Kick-off memo: three-jaw self-centring chuck, size 100

Owners of our small bench lathes keep asking for a chuck that centres round and hexagonal work with one key. We plan 5,000 a year, at a works cost of no more than €90 each.

**Fit.** It goes on our existing back plates. These are 100 mm across, with a spigot 72 mm in diameter and 3 mm high, and three M8 bolts on an 84 mm circle. The chuck body must finish flush with the plate. The lathe guard clears a 130 mm circle and 85 mm forward of the plate. Bare mass must stay under 2.9 kg, because people lift it on one-handed.

**Work.**
- Grip bar from 2 to 30 mm, and rings from inside, with bores of 30 to 90 mm.
- Let 20 mm bar pass through.
- Run true within 0.06 mm over the whole range.

**Use.**
- It takes our 8 mm square key. A hand gives about 25 N m, and 50 N m at the very most, which must do no damage.
- At 50 N m the total grip must be at least 12 kN, and it must hold once the key is out.
- Going from 2 to 30 mm bar may take no more than 10 turns of the key.
- From any resting position, the user should reach a place for the key by turning the spindle a fifth of a turn or less.

**Duty.** Speeds go up to 3,500 r/min, with up to 10 N m of cutting torque on a 20 mm bar. Expect chips, cutting oil and coolant every day. Users must be able to oil the chuck from the front with an ordinary oil can, and take the jaws out for cleaning while it stays on the lathe.

**Works.** We make machine-tool accessories in metal. We have no gear-cutting machines, and we can grind only flat and round faces.

# The design

**What the grip has to do**

I start with the cutting torque. At a friction of 0.15, holding 10 N m on a 20 mm bar takes 10 / (0.010 × 0.15) = 6.7 kN of total grip. Speed takes some away: a jaw of about 0.11 kg with its centre 29 mm out pulls outward with 0.11 × 367² × 0.029 = 430 N at 3,500 r/min, or 1.3 kN for three. So 12 kN is a sensible target.

All three jaws must move together from one key. A flat spiral on a ring does that directly, since each turn moves every jaw by one pitch. The question is how to turn the ring. If the key's 50 N m acted on it directly, at a mean radius of 27.5 mm, a friction of 0.12 and a slope of 0.035, the grip would be 50 / (0.0275 × 0.155) = 11.7 kN, before any loss at the jaw guides. That already fails. A single-start worm on a 32-tooth ring has plenty of force, but moves the jaws 6/32 = 0.19 mm a turn, so the 14 mm from smallest to largest bar takes 75 turns. Bevel pinions lie between the two.

Pitch and ratio are settled together. With a 6 mm pitch, ten key turns allow a ratio of up to 4.3. I take 9 teeth on the pinion and 32 on the ring, or 3.56:1, which gives 1.69 mm a turn and 8.3 turns. A 4 mm pitch would need 12.4 turns. An 8 mm pitch leaves only about one and a half turns of spiral in the room I have, too few for two teeth in each jaw.

The spiral is steepest at its start, at a radius of 21.5 mm: atan(6 / (2π × 21.5)) = 2.5°. The friction angle at 0.12 is 6.8°, so the grip locks itself and needs no latch.

Three pinions at 120° put a socket within 60° of any position. Two would need up to 90°, more than a fifth of a turn.

**Packing it into 100 mm**

The flush diameter fixes the rim. M8 bolts on an 84 mm circle need iron round them, so the cavity is 71 mm across and the scroll, as I call the ring, 70.5 mm. It turns on a hollow hub 38.98 mm across with a 22 mm bore.

At mid-tooth the pinion's pitch radius is 8.2 mm, so the tooth force is 50 / 0.0082 = 6.1 kN. An eight-tooth pinion would raise this to 6.8 kN. A larger pair would ease the flanks, but lengthens the body. Spending all 10 mm of spare length on it adds about 340 g of rim and hub, which with the heavier gears uses up nearly all that the mass limit leaves. I stay with a body 55 mm long and a 24 mm pinion, and accept heavily loaded flanks.

The teeth have module 2.25, coarse enough for the smallest milling cutter, because we have no gear machines. The scroll gets flat flanks from a vee cutter, and the pinion's flanks are shaped to roll with them. Scroll, pinions and jaws are case-hardening steel 20MnCr5.

Each pinion has a journal in the rim and a 6 mm pilot in the hub. The teeth push it outward with about 6.1 × tan 32° × sin 15.7° = 1.0 kN. An M6 retaining screw, put in from the rear, lays its plain 4.8 mm shank in a groove round the journal and holds it. The screws are cold-headed in 23MnB4.

**Jaws that reach both bar and bores**

Each jaw is 41.5 mm long, with three levels stepping down by 7 mm. A fourth level of 14 mm would put the tail 70.5 mm from the axis on 30 mm bar, outside the guard's 65 mm. With three it reaches 56.5 mm. The nose has a 120° point, so three noses close to the axis. Its gripping land is about 2 mm wide, and two vee grooves milled down it leave three lengthwise crests, each about 0.15 mm wide.

The spiral has just over two turns at full width. Six teeth under each jaw keep at least two engaged on bar up to 33 mm. They are crescents: the outer flank clears the tightest turn and the inner flank the widest. The three jaws differ by 2 mm in where their teeth start, a third of the pitch, and one, two or three dots match each to its slot.

Gripping at the nose tips the jaw. Ribs on the slot walls, 2.5 mm deep and 7 mm high, take that moment. I estimate 110 MPa in them, against 300 MPa for the iron, still to be tested.

**Where the money goes**

The body is cast iron GJL-300, sand cast round a core. Cutting it from steel bar starts with a 3.4 kg blank and turns much of it into chips. At 3,500 r/min the rim sees only 7,200 × 18.3² = 2.4 MPa. Hub and back-plate recess are finish-turned in one chucking, since any error between them becomes run-out.

The scroll is a forged ring, turned, milled, hardened, finish-milled on the spiral's flanks, then ground in its bore while held by the spiral. Neither the spiral nor the jaw teeth are ground: we can't grind that shape, and spark-eroding it would spoil the cost. Grinding the jaws in the chuck, preloaded at a diameter of 20 mm, removes their error there but not elsewhere.

The back cover is moulded in PA6-GF30. The gears push the scroll forward onto the iron, so the cover's skirt only has to stop it drifting back. With a gap of 0.1 mm between them, it does so before the gears bind. I buy the M4 cover screws and a 6 mm press-in ball oiler, whose drilling leads to the hub and spiral.

**Putting it together**

The oiler is pressed in first, and the jaws slide into their slots from outside, one to three. The scroll goes onto the hub from behind, then the pinions through the rim, the retaining screws until their points seat, and the cover. Both kinds of screw get thread lock. Last, the jaws are preloaded and ground in place, and the chuck is washed and greased. After cleaning, the user winds them back in with the key, one to three.

**Check against the memo**

- Back plate: met, with a 72 mm H7 recess 3.5 mm deep, three M8 on 84 mm, and 100 mm across.
- Guard: met, at 113 mm across on 30 mm bar, at most 119 mm in bores, and 75 mm forward, against 130 mm and 85 mm.
- Mass: met, about 2.5 kg of the 2.9 kg allowed.
- Bar 2 to 30 mm: met. The noses close to 1.2 mm, and two teeth carry each jaw up to 33 mm. Hexagonal bar is met too: three jaws at 120° bear on every other flat.
- Bores 30 to 90 mm: met; the steps reach 29.5 to 91 mm. In the smaller bores of each step the jaws bear on their chamfered corners.
- Through bar: met, with a 22 mm bore for 20 mm bar.
- Run-out 0.06 mm: missed. I expect 0.05 mm near 20 mm, but a spiral left as hardened gives up to 0.08 mm elsewhere. Both need measuring. The spiral's flanks are therefore finish-milled after hardening; a trial has to show whether this reaches 0.06 mm, and what it costs, and until then I count on no gain.
- Key: met, with 8.1 mm sockets, 8.3 turns and at most 60° to find one.
- Grip 12 kN: to be tested. I estimate 16 to 22 kN at 50 N m.
- Cutting torque: to be tested. At 50 N m there is margin; at a hand's 25 N m the low estimate leaves about 6.7 kN at speed, which holds 10 N m with nothing to spare. The noses therefore have lengthwise teeth, still 0.35 mm deep once they are ground in place: at a friction of 0.25 they need 10 / (0.010 × 0.25) = 4.0 kN, a margin of 1.7. They will mark the bar, and a slip test must confirm the friction.
- Grip without the key: met, by the 2.5° lead.
- No damage at 50 N m: missed on paper. Flank pressure peaks at an estimated 3,800 MPa against a static limit of 2,400 MPa, so the flanks will bed in. At 25 N m the peak is still about 2,700 MPa. A pinion of 24 × 3,800 / 2,400 = 38 mm would cure it, but cuts the low grip estimate to 16 × 24 / 38 = 10 kN. So I ask the memo's author: may the flanks bed in if the gears still turn freely, or must the chuck grow?
- 3,500 r/min: to be tested. Stress is low. The unbalanced scroll, at about 61 g mm, pulls with 8 N.
- Oiling and jaw removal: met. There is no outward stop, so the jaws wind off, and a leaflet in the box warns users of that.
- Chips and coolant: to be tested. The cover shuts off the gears from behind, but the jaw slots open onto the spiral, and nothing seals against fluid.
- Cost: not costed, so €90 isn't shown. Material, machining times and bought parts must be added up for 5,000 a year before release. The cast body, moulded cover and unground spiral serve it; finish-milling the spiral adds to it. The hub's tolerance is at the limit of fine turning, so every hub must be gauged.

The model that follows keeps the 24 mm pinion. I won't release it before the slip test, the run-out trial, the costing, the other tests still open above and the answer on the flanks.

design.py (build123d, millimetres) builds the pieces and their assembly, and ends with product, the parts list, where each made piece names the folder of its shop programs. Its other words: bodies: what moves as one, the first standing still; joins: how the copies of a body hold; joints: a tree, each at 0 in the pose drawn; stops: copies that meet at the end of a range; couples: gears, screws, belts and cables; order: each copy with the way it comes from, and how far; show: about six seconds of the product at work; comes_out: pulls right out; part_of: the larger machine; yearly: how many are made in a year; spec: the ratings, loads, sizes and flows of such a product; tolerances: datums, sizes and fits that matter, by piece.

FILE: design.py
from math import asin, atan, cos, degrees, hypot, pi, radians, sin, sqrt, tan

from build123d import *


# Body
BODY_D, BODY_H, BORE_D = 100, 55, 22
RIM_CHAMFER, BORE_CHAMFER, EDGE = 1.2, 1, 0.5
DRILL_POINT = 0.3  # of the diameter, at 118 degrees
RECESS_D, RECESS_H = 72, 3.5  # plain chuck 100: takes the back plate's spigot
BOLT_D, BOLT_CIRCLE, BOLT_THREAD, BOLT_HOLE = 8, 84, 14, 18  # plain chuck 100: 3 x M8
CAVITY_D, CAVITY_Z, HUB_Z = 71, 40, 10
JAW_ANGLES, PINION_ANGLES = (60, 180, 300), (0, 120, 240)
SLOT_W, SLOT_DEPTH, SLOT_RELIEF = 14.5, 18, 0.3
RIB_GAP, RIB_TOP, RIB_H, RIB_CHAMFER = 9.5, 4, 7, 0.3
SLIDE_PLAY, RUN_PLAY, HUB_PLAY = 0.03, 0.04, 0.02
DOT_D, DOT_PITCH, DOTS_AT = 1.4, 2, 40  # one, two or three dots pair each jaw with its slot
OILER_D, OILER_H, OILER_R, OILER_ANGLE = 6, 6, 18, 235  # press-in ball oiler, JB/T 7940.4
OILER_MOUTH, OILER_BALL, OILER_LEAD = 2.4, 3, 0.3
OILER_BORE, OILER_LIP, OILER_PRESS = 4.2, 1, 0.035  # a thin shell, sold that much over size
OILWAY_D, OILWAY_DEPTH = 4, 19  # leads to the hub and the spiral

# Straight bevel gears
MODULE, PINION_TEETH, SCROLL_TEETH = 2.25, 9, 32  # milled, so coarse enough for the smallest cutter
PINION_ADDENDUM, SCROLL_ADDENDUM, SCROLL_SPACE, BACKLASH = 0.8, 0.85, 1.7, 0.22  # in modules; the backlash comes off the pinion's teeth
VEE_ANGLE, PRESSURE_ANGLE, ROOT_R = 60, 32, 0.75  # the flat flanks that a vee cutter leaves on the scroll
ROLL = range(-10, 4)  # the degrees that the scroll turns while one tooth is in mesh
TOE, HEEL = 23.5, 35  # from the chuck's axis
RATIO = SCROLL_TEETH / PINION_TEETH
CONE = MODULE * hypot(PINION_TEETH, SCROLL_TEETH) / 2

# Pinion: lengths are measured from the chuck's axis, where the pitch cones meet
PINION_Z, PINION_D, PINION_END, SEAT_MOUTH = 21, 24, 48.5, 26.5
PILOT_D, PILOT_END, PILOT_FLOOR = 6, 14, 12.5
NECK_START, NECK_D = 20, 9.2  # a cone from the hub to the teeth carries the pilot's bending
RUN_OUT_W, RUN_OUT_D = 2, 13.5  # a groove behind the teeth lets the cutter through
KEY_SQUARE, SOCKET_DEPTH, SOCKET_MOUTH = 8.1, 9, 13  # takes an 8 mm square chuck key
SOCKET_DRILL, SOCKET_DRILLED, SOCKET_CORNER = 8.3, 10.5, 0.5

# Retaining screw, M6: its plain shank lies in the pinion's groove, and its point is tightened into the end of its hole
RETAINER_D, RETAINER_L, RETAINER_THREAD, RETAINER_SHANK, RETAINER_POINT = 6, 34, 7, 4.8, 2
RETAINER_AT, RETAINER_HOLE, RETAINER_SUNK, RETAINER_TAPPED = 43, 5, 1.5, 11
RETAINER_DEPTH = RETAINER_SUNK + RETAINER_L - DRILL_POINT * (RETAINER_HOLE - RETAINER_POINT)
DRIVER_W, DRIVER_DEPTH = 1, 2

# Scroll: heights are measured from the pinions' axes
SCROLL_D, SCROLL_BORE, SCROLL_BACK, SCROLL_CHAMFER = 70.5, 39, 8.5, 0.4
HUB_D = SCROLL_BORE - HUB_PLAY
SCROLL_FRONT = CAVITY_Z - PINION_Z - RUN_PLAY
PITCH, RIDGE_W, RIDGE_H, ROOT_FILLET = 6, 2.8, 3, 0.5  # the shop cannot grind a spiral, so its flanks are finish-milled after hardening; the jaws' teeth stay as hardened
RIDGE_START, RIDGE_SWEEP, ARC_STEP = 21.5, 750, 30  # just over two turns at full width, so that two teeth carry each jaw
RIDGE_END, LEAD_RISE = RIDGE_SWEEP + ARC_STEP, 1.7  # over the last arc the inner flank swings out to the rim, to pick up the jaws

# Jaw: lengths are measured from the nose, heights from the body's face
NOSE_AT, NOSE_SHUT, NOSE_OPEN = 1.8, 0.6, 18  # from the axis: rated for bar of 2 to 30, and bores of 30 to 90
JAW_W, JAW_TOP, NOSE_L, STEP_L, STEP_H = SLOT_W - SLIDE_PLAY, 20, 13.5, 14, 7
JAW_L = NOSE_L + 2 * STEP_L
ARC_CENTRE = 10  # nose, risers and tail are arcs about the chuck's axis, with the jaws opened this far for grinding, just inside the bore
NOSE_ANGLE, NOSE_LEAD, JAW_CHAMFER = 120, 1.5, 0.8
SHOULDER = JAW_W / 2 / tan(radians(NOSE_ANGLE / 2)) - NOSE_SHUT
RELIEF_W, PAD_END, RISER_CORNER = 2.6, 9, 0.5
SERRATION, NOSE_SERRATION, NOSE_GROOVES = 1, 0.6, (4, 9, 14)
NOSE_VEE, NOSE_VEE_AT = 0.35, 0.42  # depth after grinding, and distance from the jaw's middle: two vees leave three narrow crests
RISER_GROOVES = (0.3, 3)  # the lower one lies above the pad, not in the relief
GUIDE_WEB, GUIDE_CHAMFER = RIB_GAP - 0.5, 0.3  # the chamfers clear what the wheel leaves at the roots of the ribs
TOOTH_T, FIRST_TOOTH, JAW_TEETH, TOOTH_CLEAR = 2.8, 4.5, 6, ROOT_FILLET
TOOTH_OUTER_R, TOOTH_INNER_R = 19.5, 36  # crescents that clear the tightest and the widest turn
TOOTH_ROOT = CAVITY_Z - BODY_H + TOOTH_CLEAR
TOOTH_TIP = TOOTH_ROOT - RIDGE_H
SCROLL_TURN = JAW_ANGLES[0] - (NOSE_AT + FIRST_TOOTH + 2.5 * PITCH - RIDGE_START) * 360 / PITCH

# Back cover and its three M4 screws
COVER_Z, COVER_D, COVER_BORE, COVER_WALL, COVER_DRAFT = 4, 70.6, 22.6, 2.5, 0.75
SKIRT_BORE, SKIRT_GAP, NOTCH_W, NOTCH_DRAFT, COVER_FILLET, GATE_FLAT = 39.4, 0.1, 10, 5, 0.7, 0.6
SKIRT_TOP = PINION_Z + SCROLL_BACK - SKIRT_GAP
SCREW_D, SCREW_L, SCREW_CIRCLE, SCREW_CLEAR, SCREW_THREAD, SCREW_HOLE = 4, 10, 30.5, 4.5, 9, 11
SCREW_HEAD_D, SCREW_HEAD_H = 8, 3.1

TAP_DRILL = {4: 3.3, 6: 5, 8: 6.8}
ON_BASE = (Align.CENTER, Align.CENTER, Align.MIN)


def polar(r, angle):
    return r * cos(radians(angle)), r * sin(radians(angle))


def turned(points, mode=Mode.ADD, at=Plane.XZ):
    """Revolves an outline of (radius, height) about the upright axis of a plane."""
    with BuildPart(mode=Mode.PRIVATE) as round_piece:
        with BuildSketch(at):
            Polygon(*points, align=None)
        revolve(axis=Axis(at.origin, at.y_dir))
    add(round_piece.part, mode=mode)


def drilled(d, depth, tap=0, thread=0):
    """A blind hole along +Z that ends in the drill's point, with its thread if it has one."""
    mouth = [(tap / 2, 0), (tap / 2, thread), (d / 2, thread)] if tap else [(d / 2, 0)]
    with BuildPart(mode=Mode.PRIVATE) as hole:
        with BuildSketch(Plane.XZ):
            Polygon((0, 0), *mouth, (d / 2, depth), (0, depth + DRILL_POINT * d), align=None)
        revolve(axis=Axis.Z)
    return hole.part


def cone_angle(teeth, height=0):
    """Half angle of the cone that lies so many modules above a bevel gear's pitch cone."""
    return asin(MODULE * teeth / 2 / CONE) + atan(height * MODULE / CONE)


def scroll_vee():
    """The slope of the line in which the two flanks of a scroll's tooth space meet, and half the angle between them."""
    depth = SCROLL_SPACE / 2 / tan(radians(PRESSURE_ANGLE))
    slope = pi / 2 - cone_angle(SCROLL_TEETH, -depth)
    return slope, asin(sin(radians(VEE_ANGLE / 2)) / cos(slope))


def pinion_space(z):
    """One tooth space of the pinion at that height: the flanks that the scroll's flat ones roll out, and a round root."""
    slope, half = scroll_vee()
    pitch_line, flank = Vector(SCROLL_TEETH, 0, PINION_TEETH), []
    for turn in ROLL:
        normal = Vector(-sin(slope) * sin(half), cos(half), cos(slope) * sin(half)).rotate(Axis.Z, turn)
        touch = (pitch_line - normal * pitch_line.dot(normal)).rotate(Axis.X, RATIO * turn + degrees((pi + BACKLASH) / PINION_TEETH))
        flank.append((z * touch.Z / touch.X, -z * touch.Y / touch.X))
    with BuildLine(mode=Mode.PRIVATE) as space:
        left, right = Spline(flank), Spline([(x, -y) for x, y in flank])
        TangentArc(left @ 0, right @ 0, tangent=(-1, 0))
    return space.wire()


def spiral(offset, angle):
    """A point so far outside the middle of the scroll's ridge."""
    return polar(RIDGE_START + offset + PITCH * angle / 360, angle)


def tooth_middles(number):
    return [FIRST_TOOTH + PITCH * (k + (number - 1) / 3) for k in range(JAW_TEETH)]


def tooth_flanks(number):
    """For each tooth of that jaw, the centres of its inner and outer flank."""
    lean = PITCH / (2 * pi)
    return [((x - TOOTH_T / 2 - TOOTH_INNER_R, lean), (x + TOOTH_T / 2 - TOOTH_OUTER_R, lean)) for x in tooth_middles(number)]


def dots(number):
    return [DOT_PITCH * (k - (number - 1) / 2) for k in range(number)]


def on_step(x, y):
    """Where the arc of a jaw's steps that crosses its middle at x has come to at y."""
    return sqrt((ARC_CENTRE + x) ** 2 - y ** 2) - ARC_CENTRE


def make_body():
    """Front plate, rim and hollow hub in one, round a ring cavity that is open to the rear."""
    r, bore, hub, cavity, recess = BODY_D / 2, BORE_D / 2, HUB_D / 2, CAVITY_D / 2, RECESS_D / 2
    wall, rib = SLOT_W / 2, RIB_GAP / 2
    floor, rib_top = BODY_H - SLOT_DEPTH, BODY_H - RIB_TOP - SLIDE_PLAY / 2
    rib_bottom = rib_top - RIB_H + SLIDE_PLAY
    with BuildPart() as body:
        turned([(recess + EDGE, 0), (r - EDGE, 0), (r, EDGE), (r, BODY_H - RIM_CHAMFER), (r - RIM_CHAMFER, BODY_H),
                (bore + BORE_CHAMFER, BODY_H), (bore, BODY_H - BORE_CHAMFER), (bore, HUB_Z), (hub - EDGE, HUB_Z),
                (hub, HUB_Z + EDGE), (hub, CAVITY_Z), (cavity, CAVITY_Z), (cavity, RECESS_H), (recess, RECESS_H), (recess, EDGE)])
        # Jaw slots, a guide rib on each wall and the jaw's number on the floor
        half = [(rib, floor - SLOT_RELIEF), (rib, floor), (wall, floor), (wall, rib_bottom), (rib, rib_bottom),
                (rib, rib_top - RIB_CHAMFER), (rib + RIB_CHAMFER, rib_top), (wall, rib_top), (wall, BODY_H)]
        for number, angle in enumerate(JAW_ANGLES, 1):
            with BuildSketch(Plane.YZ.rotated((0, 0, angle))):
                Polygon(*half, *[(-y, z) for y, z in reversed(half)], align=None)
            extrude(amount=r, mode=Mode.SUBTRACT)
            with Locations(*[(*polar(DOTS_AT + offset, angle), floor - SLOT_RELIEF) for offset in dots(number)]):
                Cone(DOT_D / 2, 0, DOT_D / 2, rotation=(180, 0, 0), align=ON_BASE, mode=Mode.SUBTRACT)
        # Pinion seats: the journal's in the rim, the pilot's in the hub
        for angle in PINION_ANGLES:
            seat, pilot, mouth = PINION_D / 2, PILOT_D / 2, SEAT_MOUTH / 2
            turned([(0, PILOT_FLOOR), (pilot, PILOT_FLOOR), (pilot, TOE), (seat, TOE), (seat, r - mouth + seat), (mouth, r), (0, r)],
                   Mode.SUBTRACT, Plane((0, 0, PINION_Z), x_dir=polar(1, angle - 90), z_dir=(0, 0, 1)))
        # Tapped from the rear for the retaining screws, the mounting bolts and the cover screws
        with Locations(*RETAINER_PLACES):
            add(drilled(RETAINER_HOLE, RETAINER_DEPTH, RETAINER_D, RETAINER_TAPPED), mode=Mode.SUBTRACT)
        with PolarLocations(BOLT_CIRCLE / 2, 3, JAW_ANGLES[0]):
            add(drilled(TAP_DRILL[BOLT_D], BOLT_HOLE, BOLT_D, BOLT_THREAD), mode=Mode.SUBTRACT)
        with Locations(*[(x, y, HUB_Z) for x, y in SCREW_PLACES]):
            add(drilled(TAP_DRILL[SCREW_D], SCREW_HOLE, SCREW_D, SCREW_THREAD), mode=Mode.SUBTRACT)
        # Oiler seat, as deep as the oiler is long, and oilway
        with Locations((*OILER_PLACE, BODY_H)):
            CounterSinkHole(OILER_D / 2, OILER_D / 2 + OILER_LEAD, OILER_H, 90)
            add(drilled(OILWAY_D, OILWAY_DEPTH), rotation=(180, 0, 0), mode=Mode.SUBTRACT)
    return body.part


def make_scroll():
    """Turns on the hub; its spiral is flat enough to lock itself, so the grip holds without the key."""
    bore, r, c, floor = SCROLL_BORE / 2, SCROLL_D / 2, SCROLL_CHAMFER, SCROLL_FRONT - RIDGE_H
    tip = 1 / tan(cone_angle(SCROLL_TEETH, SCROLL_ADDENDUM))
    slope, half = scroll_vee()
    with BuildPart() as scroll:
        turned([(bore, SCROLL_BACK + c), (bore + c, SCROLL_BACK), (TOE, SCROLL_BACK), (TOE, TOE * tip), (r, r * tip),
                (r, SCROLL_FRONT), (bore + c, SCROLL_FRONT), (bore + c, floor), (bore, floor - c)])
        # An Archimedean ridge with rounded roots is left standing on the front
        with BuildPart(mode=Mode.SUBTRACT) as groove:
            with BuildSketch(Plane.XY.offset(floor)):
                with BuildLine():
                    for side, end in ((-RIDGE_W / 2, RIDGE_SWEEP), (RIDGE_W / 2, RIDGE_END)):
                        for angle in range(0, end, ARC_STEP):
                            ThreePointArc([spiral(side, angle + ARC_STEP * k / 2) for k in range(3)])
                    ThreePointArc(LEAD_IN)
                    Line(LEAD_IN[-1], spiral(RIDGE_W / 2, RIDGE_END))
                    Line(spiral(-RIDGE_W / 2, 0), spiral(RIDGE_W / 2, 0))
                ridge = make_face(mode=Mode.PRIVATE)
                Circle(r + PITCH)
                add(ridge, mode=Mode.SUBTRACT)
            extrude(amount=RIDGE_H)
            fillet(groove.faces().sort_by(Axis.Z)[0].inner_wires()[0].edges(), ROOT_FILLET)
        # Bevel teeth on the back: each space is a vee with a half-round root
        root, mouth = ROOT_R / tan(half), 3 * MODULE
        with BuildSketch(Plane((0, 0, 0), x_dir=(0, 1, 0), z_dir=(cos(slope), 0, sin(slope))).offset(TOE)):
            Polygon((ROOT_R, -root), (-ROOT_R, -root), (-mouth * tan(half), -mouth), (mouth * tan(half), -mouth), align=None)
            with Locations((0, -root)):
                Circle(ROOT_R)
        space = extrude(amount=r - bore, mode=Mode.PRIVATE)
        with PolarLocations(0, SCROLL_TEETH):
            add(space, mode=Mode.SUBTRACT)
    return scroll.part


def make_pinion():
    """Pilot, bevel teeth, and a journal with the retaining groove and the key socket."""
    pilot, journal = (PILOT_D - RUN_PLAY) / 2, (PINION_D - RUN_PLAY) / 2
    tip, band = tan(cone_angle(PINION_TEETH, PINION_ADDENDUM)), HEEL + RUN_OUT_W
    with BuildPart() as pinion:
        turned([(0, PILOT_END), (pilot - EDGE, PILOT_END), (pilot, PILOT_END + EDGE), (pilot, NECK_START), (NECK_D / 2, TOE),
                (TOE * tip, TOE), (HEEL * tip, HEEL), (RUN_OUT_D / 2, HEEL), (RUN_OUT_D / 2, band), (journal - EDGE, band),
                (journal, band + EDGE), (journal, PINION_END - 2 * EDGE), (journal - 2 * EDGE, PINION_END), (0, PINION_END)])
        fillet([edge for edge in pinion.edges().filter_by(GeomType.CIRCLE) if abs(2 * edge.radius - RUN_OUT_D) < 0.1], ROOT_FILLET)
        with Locations((0, 0, RETAINER_AT)):
            Torus(PINION_D / 2, RETAINER_HOLE / 2, mode=Mode.SUBTRACT)
        for z in (TOE, HEEL):
            with BuildSketch(Plane.XY.offset(z)):
                with BuildLine():
                    flanks = pinion_space(z)
                    add(flanks)
                    Polyline(flanks @ 0, (z / 2, 0), flanks @ 1)
                make_face()
        space = loft(ruled=True, mode=Mode.PRIVATE)
        with PolarLocations(0, PINION_TEETH):
            add(space, mode=Mode.SUBTRACT)
        # Key socket: drilled, countersunk and broached square
        with Locations((0, 0, PINION_END)):
            add(drilled(SOCKET_DRILL, SOCKET_DRILLED), rotation=(180, 0, 0), mode=Mode.SUBTRACT)
            CounterSinkHole(KEY_SQUARE / 4, SOCKET_MOUTH / 2, SOCKET_DEPTH, 120)
        with BuildSketch(Plane.XY.offset(PINION_END)):
            RectangleRounded(KEY_SQUARE, KEY_SQUARE, SOCKET_CORNER)
        extrude(amount=-SOCKET_DEPTH, mode=Mode.SUBTRACT)
    return pinion.part


def make_jaw(number):
    """The three jaws are alike but for their teeth, which are staggered by a third of the pitch."""
    c, side = JAW_CHAMFER, JAW_W / 2
    # Outline from the nose's foot over the three levels to the tail's foot
    steps = [(0, TOOTH_ROOT)]
    for z in NOSE_GROOVES:
        steps += [(0, z), (NOSE_SERRATION, z), (0, z + NOSE_SERRATION)]
    steps += [(0, JAW_TOP - NOSE_LEAD), (NOSE_LEAD, JAW_TOP), (NOSE_L - c, JAW_TOP), (NOSE_L, JAW_TOP - c)]
    for x, pad in PADS:
        for z in reversed(RISER_GROOVES):
            steps += [(x, pad + z + SERRATION), (x - SERRATION, pad + z), (x, pad + z)]
        steps += [(x, pad - c), (x + RELIEF_W, pad - c), (x + RELIEF_W, pad), (x + PAD_END - c, pad), (x + PAD_END, pad - c),
                  (x + STEP_L - c, pad - c), (x + STEP_L, pad - 2 * c)]
    steps += [(JAW_L, TOOTH_ROOT)]
    with BuildPart() as jaw:
        turned([(ARC_CENTRE + x, z) for x, z in steps], at=Plane.XZ.shift_origin((-ARC_CENTRE, 0, 0)))
        # Crescent teeth with rounded roots; the last bears the jaw's number
        with BuildSketch(Plane.XY.offset(TOOTH_ROOT)):
            for inner, outer in tooth_flanks(number):
                with BuildSketch(mode=Mode.ADD):
                    with Locations(outer):
                        Circle(TOOTH_OUTER_R)
                    with Locations(inner):
                        Circle(TOOTH_INNER_R, mode=Mode.SUBTRACT)
                    Rectangle(2 * JAW_L, SLOT_W + 1, mode=Mode.INTERSECT)
        extrude(amount=-RIDGE_H)
        fillet([edge for edge in jaw.edges().filter_by_position(Axis.Z, TOOTH_ROOT, TOOTH_ROOT) if edge.length < JAW_L], ROOT_FILLET)
        with Locations(*[(tooth_middles(number)[-1], y, TOOTH_TIP) for y in dots(number)]):
            Cone(DOT_D / 2, 0, DOT_D / 2, align=ON_BASE, mode=Mode.SUBTRACT)
        # Sides and nose bevels, chamfered round the top
        with BuildPart(mode=Mode.INTERSECT) as plan:
            with BuildSketch(Plane.XY.offset(TOOTH_TIP)):
                Polygon((JAW_L + 1, side), (SHOULDER, side), (-NOSE_SHUT, 0), (SHOULDER, -side), (JAW_L + 1, -side), align=None)
            extrude(amount=JAW_TOP - TOOTH_TIP)
            chamfer(plan.edges().group_by(Axis.Z)[-1], c)
        # Lengthwise teeth on the nose, against the cutting torque
        with BuildSketch(Plane.XY.offset(TOOTH_TIP)):
            with Locations((-NOSE_SHUT, NOSE_VEE_AT), (-NOSE_SHUT, -NOSE_VEE_AT)):
                RegularPolygon(NOSE_SHUT + NOSE_VEE, 4)
        extrude(amount=JAW_TOP - TOOTH_TIP, mode=Mode.SUBTRACT)
        # Chamfers along the pads, and up the corners of the risers
        for x, pad in PADS:
            with BuildSketch(Plane.YZ.offset(x + RELIEF_W / 2)):
                with Locations((side, pad), (-side, pad)):
                    RegularPolygon(c, 4)
            extrude(amount=PAD_END, mode=Mode.SUBTRACT)
            with BuildSketch(Plane.XY.offset(pad + RISER_GROOVES[0])):
                with Locations(*[(on_step(x, y) + RISER_CORNER, y) for y in (side, -side)]):
                    RegularPolygon(2 * RISER_CORNER, 4)
            extrude(amount=STEP_H, mode=Mode.SUBTRACT)
        # Guide grooves
        with BuildSketch(Plane.YZ):
            with Locations((0, -RIB_TOP - RIB_H / 2)):
                Rectangle(SLOT_W, RIB_H)
                Rectangle(GUIDE_WEB, RIB_H, mode=Mode.SUBTRACT)
                with GridLocations(JAW_W, RIB_H, 2, 2):
                    RegularPolygon(GUIDE_CHAMFER, 4)
        extrude(amount=JAW_L, mode=Mode.SUBTRACT)
    return jaw.part


def make_retaining_screw():
    r, shank = RETAINER_D / 2, RETAINER_SHANK / 2
    with BuildPart() as screw:
        turned([(0, 0), (r - EDGE, 0), (r, EDGE), (r, RETAINER_THREAD), (shank, RETAINER_THREAD + 1),
                (shank, RETAINER_L - DRILL_POINT * (RETAINER_SHANK - RETAINER_POINT)), (RETAINER_POINT / 2, RETAINER_L), (0, RETAINER_L)])
        Box(RETAINER_D, DRIVER_W, DRIVER_DEPTH, align=ON_BASE, mode=Mode.SUBTRACT)
    return screw.part


def make_cover():
    """Shuts the cavity against chips; its skirt is the scroll's rear bearing, and stops it before the gears lose their backlash."""
    lean, w = tan(radians(COVER_DRAFT)), COVER_WALL
    seat, top = HUB_Z - COVER_Z, SKIRT_TOP - COVER_Z
    r, bore, inside, outside = COVER_D / 2, COVER_BORE / 2, SKIRT_BORE / 2, SKIRT_BORE / 2 + w + (top - w) * lean
    with BuildPart() as cover:
        turned([(inside + (seat - w) * lean, 0), (r, 0), (r - w * lean, w), (outside, w), (inside + w, top),
                (inside + (top - seat) * lean, top), (inside, seat), (bore + w * lean, seat), (bore, seat - w), (inside, seat - w)])
        fillet([edge for edge in cover.edges().filter_by(GeomType.CIRCLE).filter_by_position(Axis.Z, w, seat)
                if inside - 1 < edge.radius < outside + 1], COVER_FILLET)
        with Locations((r, 0, 0)):  # a flat keeps the gate's scar off the body
            Box(2 * GATE_FLAT, r, 2 * w, mode=Mode.SUBTRACT)
        with Locations(*[(x, y, seat) for x, y in SCREW_PLACES]):
            Hole(SCREW_CLEAR / 2, w)
        # Notches in the skirt clear the pinions' pilots
        notch = PINION_Z - COVER_Z - NOTCH_W / 2
        for angle in PINION_ANGLES:
            with BuildSketch(Plane.YZ.rotated((0, 0, angle))) as outline:
                flare = NOTCH_W / 2 + (top - notch) * tan(radians(NOTCH_DRAFT))
                Polygon((-NOTCH_W / 2, notch), (NOTCH_W / 2, notch), (flare, top), (-flare, top), align=None)
                fillet(outline.vertices().group_by(Axis.Y)[0], 2 * COVER_FILLET)
            extrude(amount=r, mode=Mode.SUBTRACT)
    return cover.part


def make_cover_screw():
    with BuildPart() as screw:
        Cylinder(SCREW_HEAD_D / 2, SCREW_HEAD_H, align=ON_BASE)
        fillet(screw.edges().sort_by(Axis.Z)[-1], 1.7)
        with Locations((0, 0, -SCREW_L)):
            Cylinder(SCREW_D / 2, SCREW_L, align=ON_BASE)
        with Locations((0, 0, SCREW_HEAD_H)):
            for turn in (0, 90):
                Box(SCREW_D, 1, SCREW_D, rotation=(0, 0, turn), mode=Mode.SUBTRACT)
    return screw.part


def make_oiler():
    r = (OILER_D + OILER_PRESS) / 2
    with BuildPart() as shell:
        turned([(OILER_MOUTH / 2, 0), (r - 0.2, 0), (r, -0.2), (r, EDGE - OILER_H), (r - EDGE, -OILER_H),
                (OILER_BORE / 2, -OILER_H), (OILER_BORE / 2, -OILER_LIP), (OILER_MOUTH / 2, -OILER_LIP)])
        with Locations((0, 0, -OILER_BALL / 2)):
            Sphere(OILER_BALL / 2, mode=Mode.SUBTRACT)
    return shell.part


def make_oiler_ball():
    with BuildPart() as ball:
        Sphere(OILER_BALL / 2)
    return ball.part


LEAD_IN = [spiral(LEAD_RISE * k ** 2 - RIDGE_W / 2, RIDGE_SWEEP + ARC_STEP * k) for k in (0, 0.5, 1)]
PADS = [(NOSE_L, JAW_TOP - STEP_H), (NOSE_L + STEP_L, JAW_TOP - 2 * STEP_H)]
RETAINER_PLACES = [Rot(0, 0, angle) * Pos(RETAINER_AT, PINION_D / 2) for angle in PINION_ANGLES]
SCREW_PLACES = [polar(SCREW_CIRCLE / 2, angle) for angle in JAW_ANGLES]
OILER_PLACE = polar(OILER_R, OILER_ANGLE)

if __name__ == "__main__":
    pinion, retainer, screw = make_pinion(), make_retaining_screw(), make_cover_screw()
    in_slot = [Rot(0, 0, angle) * Pos(NOSE_AT, 0, BODY_H) for angle in JAW_ANGLES]
    in_mesh = [Rot(0, 0, angle) * Pos(0, 0, PINION_Z) * Rot(0, 90, 0) * Rot(0, 0, RATIO * (angle - SCROLL_TURN) + 180 + 180 / PINION_TEETH)
               for angle in PINION_ANGLES]
    assembly = Compound(children=[
        Pos(0, 0, 0) * make_body(),  # Body-1
        Pos(0, 0, PINION_Z) * Rot(0, 0, SCROLL_TURN) * make_scroll(),  # Scroll-1
        *[place * pinion for place in in_mesh],  # Pinion
        *[place * Pos(0, 0, RETAINER_SUNK) * retainer for place in RETAINER_PLACES],  # Retaining screw, thread lock
        in_slot[0] * make_jaw(1),  # First jaw-1
        in_slot[1] * make_jaw(2),  # Second jaw-1
        in_slot[2] * make_jaw(3),  # Third jaw-1
        Pos(0, 0, COVER_Z) * make_cover(),  # Back cover-1
        *[Pos(x, y, HUB_Z - COVER_WALL) * Rot(180, 0, 0) * screw for x, y in SCREW_PLACES],  # Cover screw, thread lock
        Pos(*OILER_PLACE, BODY_H) * make_oiler(),  # Oiler-1
        Pos(*OILER_PLACE, BODY_H - OILER_BALL / 2) * make_oiler_ball(),  # Oiler ball-1
    ])

STEEL = "case-hardening steel 20MnCr5"
JAWS = ["First jaw", "Second jaw", "Third jaw"]
PINIONS = ["pinion 1", "pinion 2", "key"]  # the key may go into any of the three
SHUT, OPEN = NOSE_SHUT - NOSE_AT, NOSE_OPEN - NOSE_AT
# There is no outward stop and the key turns on; its range ends where the third jaw comes free of the spiral
FREE = RIDGE_START + PITCH * (RIDGE_SWEEP / 360 - 1 / 2 - 2 / 3) - FIRST_TOOTH - NOSE_AT
KEY_TURN = 360 * RATIO / PITCH  # degrees for a millimetre of jaw travel; anticlockwise opens
OILER = "press-in ball oiler 6 x 6, brass, JB/T 7940.4"
# Points on the ground guides: the sides and grooves of a jaw, the walls of the slots, and the two planes that all ribs share
SIDES = [(way, z) for way in (1, -1) for z in (-RIB_TOP / 2, TOOTH_ROOT + 1)]
LEVELS = [(-1, -RIB_TOP), (1, -RIB_TOP - RIB_H)]
GUIDES = [*([JAW_L / 2, way * JAW_W / 2, z] for way, z in SIDES), *([JAW_L / 2, RIB_GAP / 2 + 1, z] for _, z in LEVELS)]
WAYS = [*(list((Rot(0, 0, angle) * Pos(DOTS_AT, way * SLOT_W / 2, BODY_H + z)).position) for angle in JAW_ANGLES for way, z in SIDES),
        *([-DOTS_AT, RIB_GAP / 2 + 1, BODY_H + z + way * SLIDE_PLAY / 2] for way, z in LEVELS)]

product = {
    "name": "Three-jaw self-centring lathe chuck, 100 mm",
    "yearly": 5000,
    "part_of": "lathe",
    "pieces": {
        "Body": {"folder": "body", "material": "cast iron GJL-300", "finish": "steel",
                 "threads": [{"male": False, "d": RETAINER_D, "pitch": 1, "from": list(p.position), "to": list(p.position + (0, 0, RETAINER_TAPPED))}
                             for p in RETAINER_PLACES]},
        "Scroll": {"folder": "scroll", "material": STEEL, "finish": "steel"},
        "Pinion": {"folder": "pinion", "material": STEEL, "finish": "blackened steel"},
        "Retaining screw, thread lock": {
            "folder": "retaining_screw", "material": "bolt steel 23MnB4", "finish": "blackened steel",
            "threads": [{"male": True, "d": RETAINER_D, "pitch": 1, "from": [0, 0, 0], "to": [0, 0, RETAINER_THREAD]}]},
        **{jaw: {"folder": f"jaw_{n}", "material": STEEL, "finish": "steel"} for n, jaw in enumerate(JAWS, 1)},
        "Back cover": {"folder": "back_cover", "material": "PA6-GF30", "finish": "black plastic"},
        "Cover screw, thread lock": {"bought": f"ISO7045 M{SCREW_D}x{SCREW_L}"},
        "Oiler": {"bought": OILER, "material": "brass", "finish": "brass", "grams": 1},
        "Oiler ball": {"bought": OILER, "material": "steel", "finish": "chrome", "grams": 0.1},
    },
    "bodies": {"frame": ["Body-1"], "scroll": ["Scroll-1"],
               **{f"pinion {n}": [f"Pinion-{n}"] for n in (1, 2, 3)},
               **{jaw: [f"{jaw}-1"] for jaw in JAWS}},
    "joins": [["Oiler-1", "Body-1", "press"]],
    "joints": [
        *[{"name": name, "type": "hinge", "on": "frame", "moves": f"pinion {n}", "at": [*polar(RETAINER_AT, angle), PINION_Z],
           "axis": [*polar(1, angle), 0], **({"range": [KEY_TURN * SHUT, KEY_TURN * FREE]} if name == "key" else {})}
          for n, (name, angle) in enumerate(zip(PINIONS, PINION_ANGLES), 1)],
        {"name": "scroll", "type": "hinge", "on": "frame", "moves": "scroll", "at": [0, 0, PINION_Z + SCROLL_BACK], "axis": [0, 0, 1]},
        *[{"name": jaw, "type": "slide", "on": "frame", "moves": jaw, "at": [*polar(JAW_L / 2, angle), BODY_H - RIB_TOP - RIB_H / 2],
           "axis": [*polar(1, angle), 0], "range": [SHUT, BODY_D / 2 - NOSE_AT], "comes_out": True} for jaw, angle in zip(JAWS, JAW_ANGLES)],
    ],
    # No latch keeps the grip: the spiral rises by under 3 degrees and locks itself
    "couples": [
        {"follows": "scroll", "drive": "key", "ratio": -1 / RATIO, "between": ["Scroll-1", "Pinion-3"]},
        *[{"follows": f"pinion {n}", "drive": "scroll", "ratio": -RATIO, "between": [f"Pinion-{n}", "Scroll-1"]} for n in (1, 2)],
        *[{"follows": jaw, "drive": "scroll", "ratio": -PITCH / 360, "between": [f"{jaw}-1", "Scroll-1"]} for jaw in JAWS],
    ],
    "stops": [{"joint": "key", "at": KEY_TURN * SHUT, "between": ["First jaw-1", "Second jaw-1"]}],
    "order": [
        {"put": ["Body-1"]},
        {"put": ["Oiler-1", "Oiler ball-1"], "from": [0, 0, 1], "travel": 10},
        *[{"put": [f"{jaw}-1"], "from": [*polar(1, angle), 0], "travel": 55} for jaw, angle in zip(JAWS, JAW_ANGLES)],
        {"put": ["Scroll-1"], "from": [0, 0, -1], "travel": 45},
        *[{"put": [f"Pinion-{n}"], "from": [*polar(1, angle), 0], "travel": 40} for n, angle in enumerate(PINION_ANGLES, 1)],
        {"put": [f"Retaining screw, thread lock-{n}" for n in (1, 2, 3)], "from": [0, 0, -1], "travel": 40},
        {"put": ["Back cover-1"], "from": [0, 0, -1], "travel": 35},
        {"put": [f"Cover screw, thread lock-{n}" for n in (1, 2, 3)], "from": [0, 0, -1], "travel": 20},
        # Last, the jaws are preloaded and ground in the chuck, which is washed, greased and checked: run-out 0.05 on a bar of 20, 0.08 on others
    ],
    "show": [{"move": {"key": KEY_TURN * OPEN}, "seconds": 3}, {"move": {"key": KEY_TURN * SHUT}, "seconds": 3}],
    "tolerances": {
        "Body": {"general": "ISO 2768-mK", "datums": [[BOLT_CIRCLE / 2, 0, 0], [0, RECESS_D / 2, RECESS_H / 2], WAYS[0]], "features": [
            {"at": [0, 0, RECESS_H / 2], "d": RECESS_D, "size": "H7"},
            {"at": [HUB_D / 2, 0, CAVITY_Z - 2 * RIDGE_H], "size": "js6", "position": 0.025, "ra": 0.8},
            {"at": [TOE, 0, CAVITY_Z], "place": 0.02}, {"at": [SCREW_CIRCLE / 2, 0, HUB_Z], "place": 0.02},
            {"at": [*OILER_PLACE, BODY_H - OILER_H / 2], "d": OILER_D, "size": "H7"},
            *({"at": [*polar(r, angle), PINION_Z], "d": d, "size": "H7", "position": 0.04}
              for angle in PINION_ANGLES for r, d in ((RETAINER_AT, PINION_D), (PILOT_END, PILOT_D))),
            *({"at": at, "place": 0.005} for at in WAYS)]},
        "Scroll": {"general": "ISO 2768-fH", "datums": [[*spiral(0, 360), SCROLL_FRONT], [SCROLL_BORE / 2, 0, SCROLL_BACK + RIDGE_H]], "features": [
            {"at": [SCROLL_BORE / 2, 0, SCROLL_BACK + RIDGE_H], "size": "JS5", "ra": 0.4},
            {"at": [(SCROLL_BORE / 2 + TOE) / 2, 0, SCROLL_BACK], "place": 0.02}]},
        "Pinion": {"general": "ISO 2768-fH", "datums": [[0, PINION_D / 2 - 2, PINION_END], [0, (PINION_D - RUN_PLAY) / 2, HEEL + 2 * RUN_OUT_W]], "features": [
            {"at": [0, 0, z], "d": d - RUN_PLAY, "size": "js6", "position": 0.01} for z, d in ((HEEL + 2 * RUN_OUT_W, PINION_D), (PILOT_END + 2, PILOT_D))]},
        **{jaw: {"general": "ISO 2768-fH", "datums": [GUIDES[-1], GUIDES[0]], "features": [{"at": at, "place": 0.005} for at in GUIDES]}
           for jaw in JAWS},
        "Back cover": {"datums": [[0, -SCREW_CIRCLE / 2, HUB_Z - COVER_Z]], "features": [
            {"at": [-(SKIRT_BORE + COVER_WALL) / 2, 0, SKIRT_TOP - COVER_Z], "place": 0.07}]},
    },
    "spec": {
        "size": [BODY_D, BODY_D, BODY_H + JAW_TOP], "rpm": 3500,
        "grams": 2600,
        "mates": [["Body-1", "plain chuck 100"]],
        "work": [{"drive": "key", "by": "hand", "out": JAWS[0], "travel": OPEN - SHUT, "newtons": 5700}],
        "loads": [{"joint": "key", "newton_metres": 50}],
    },
}
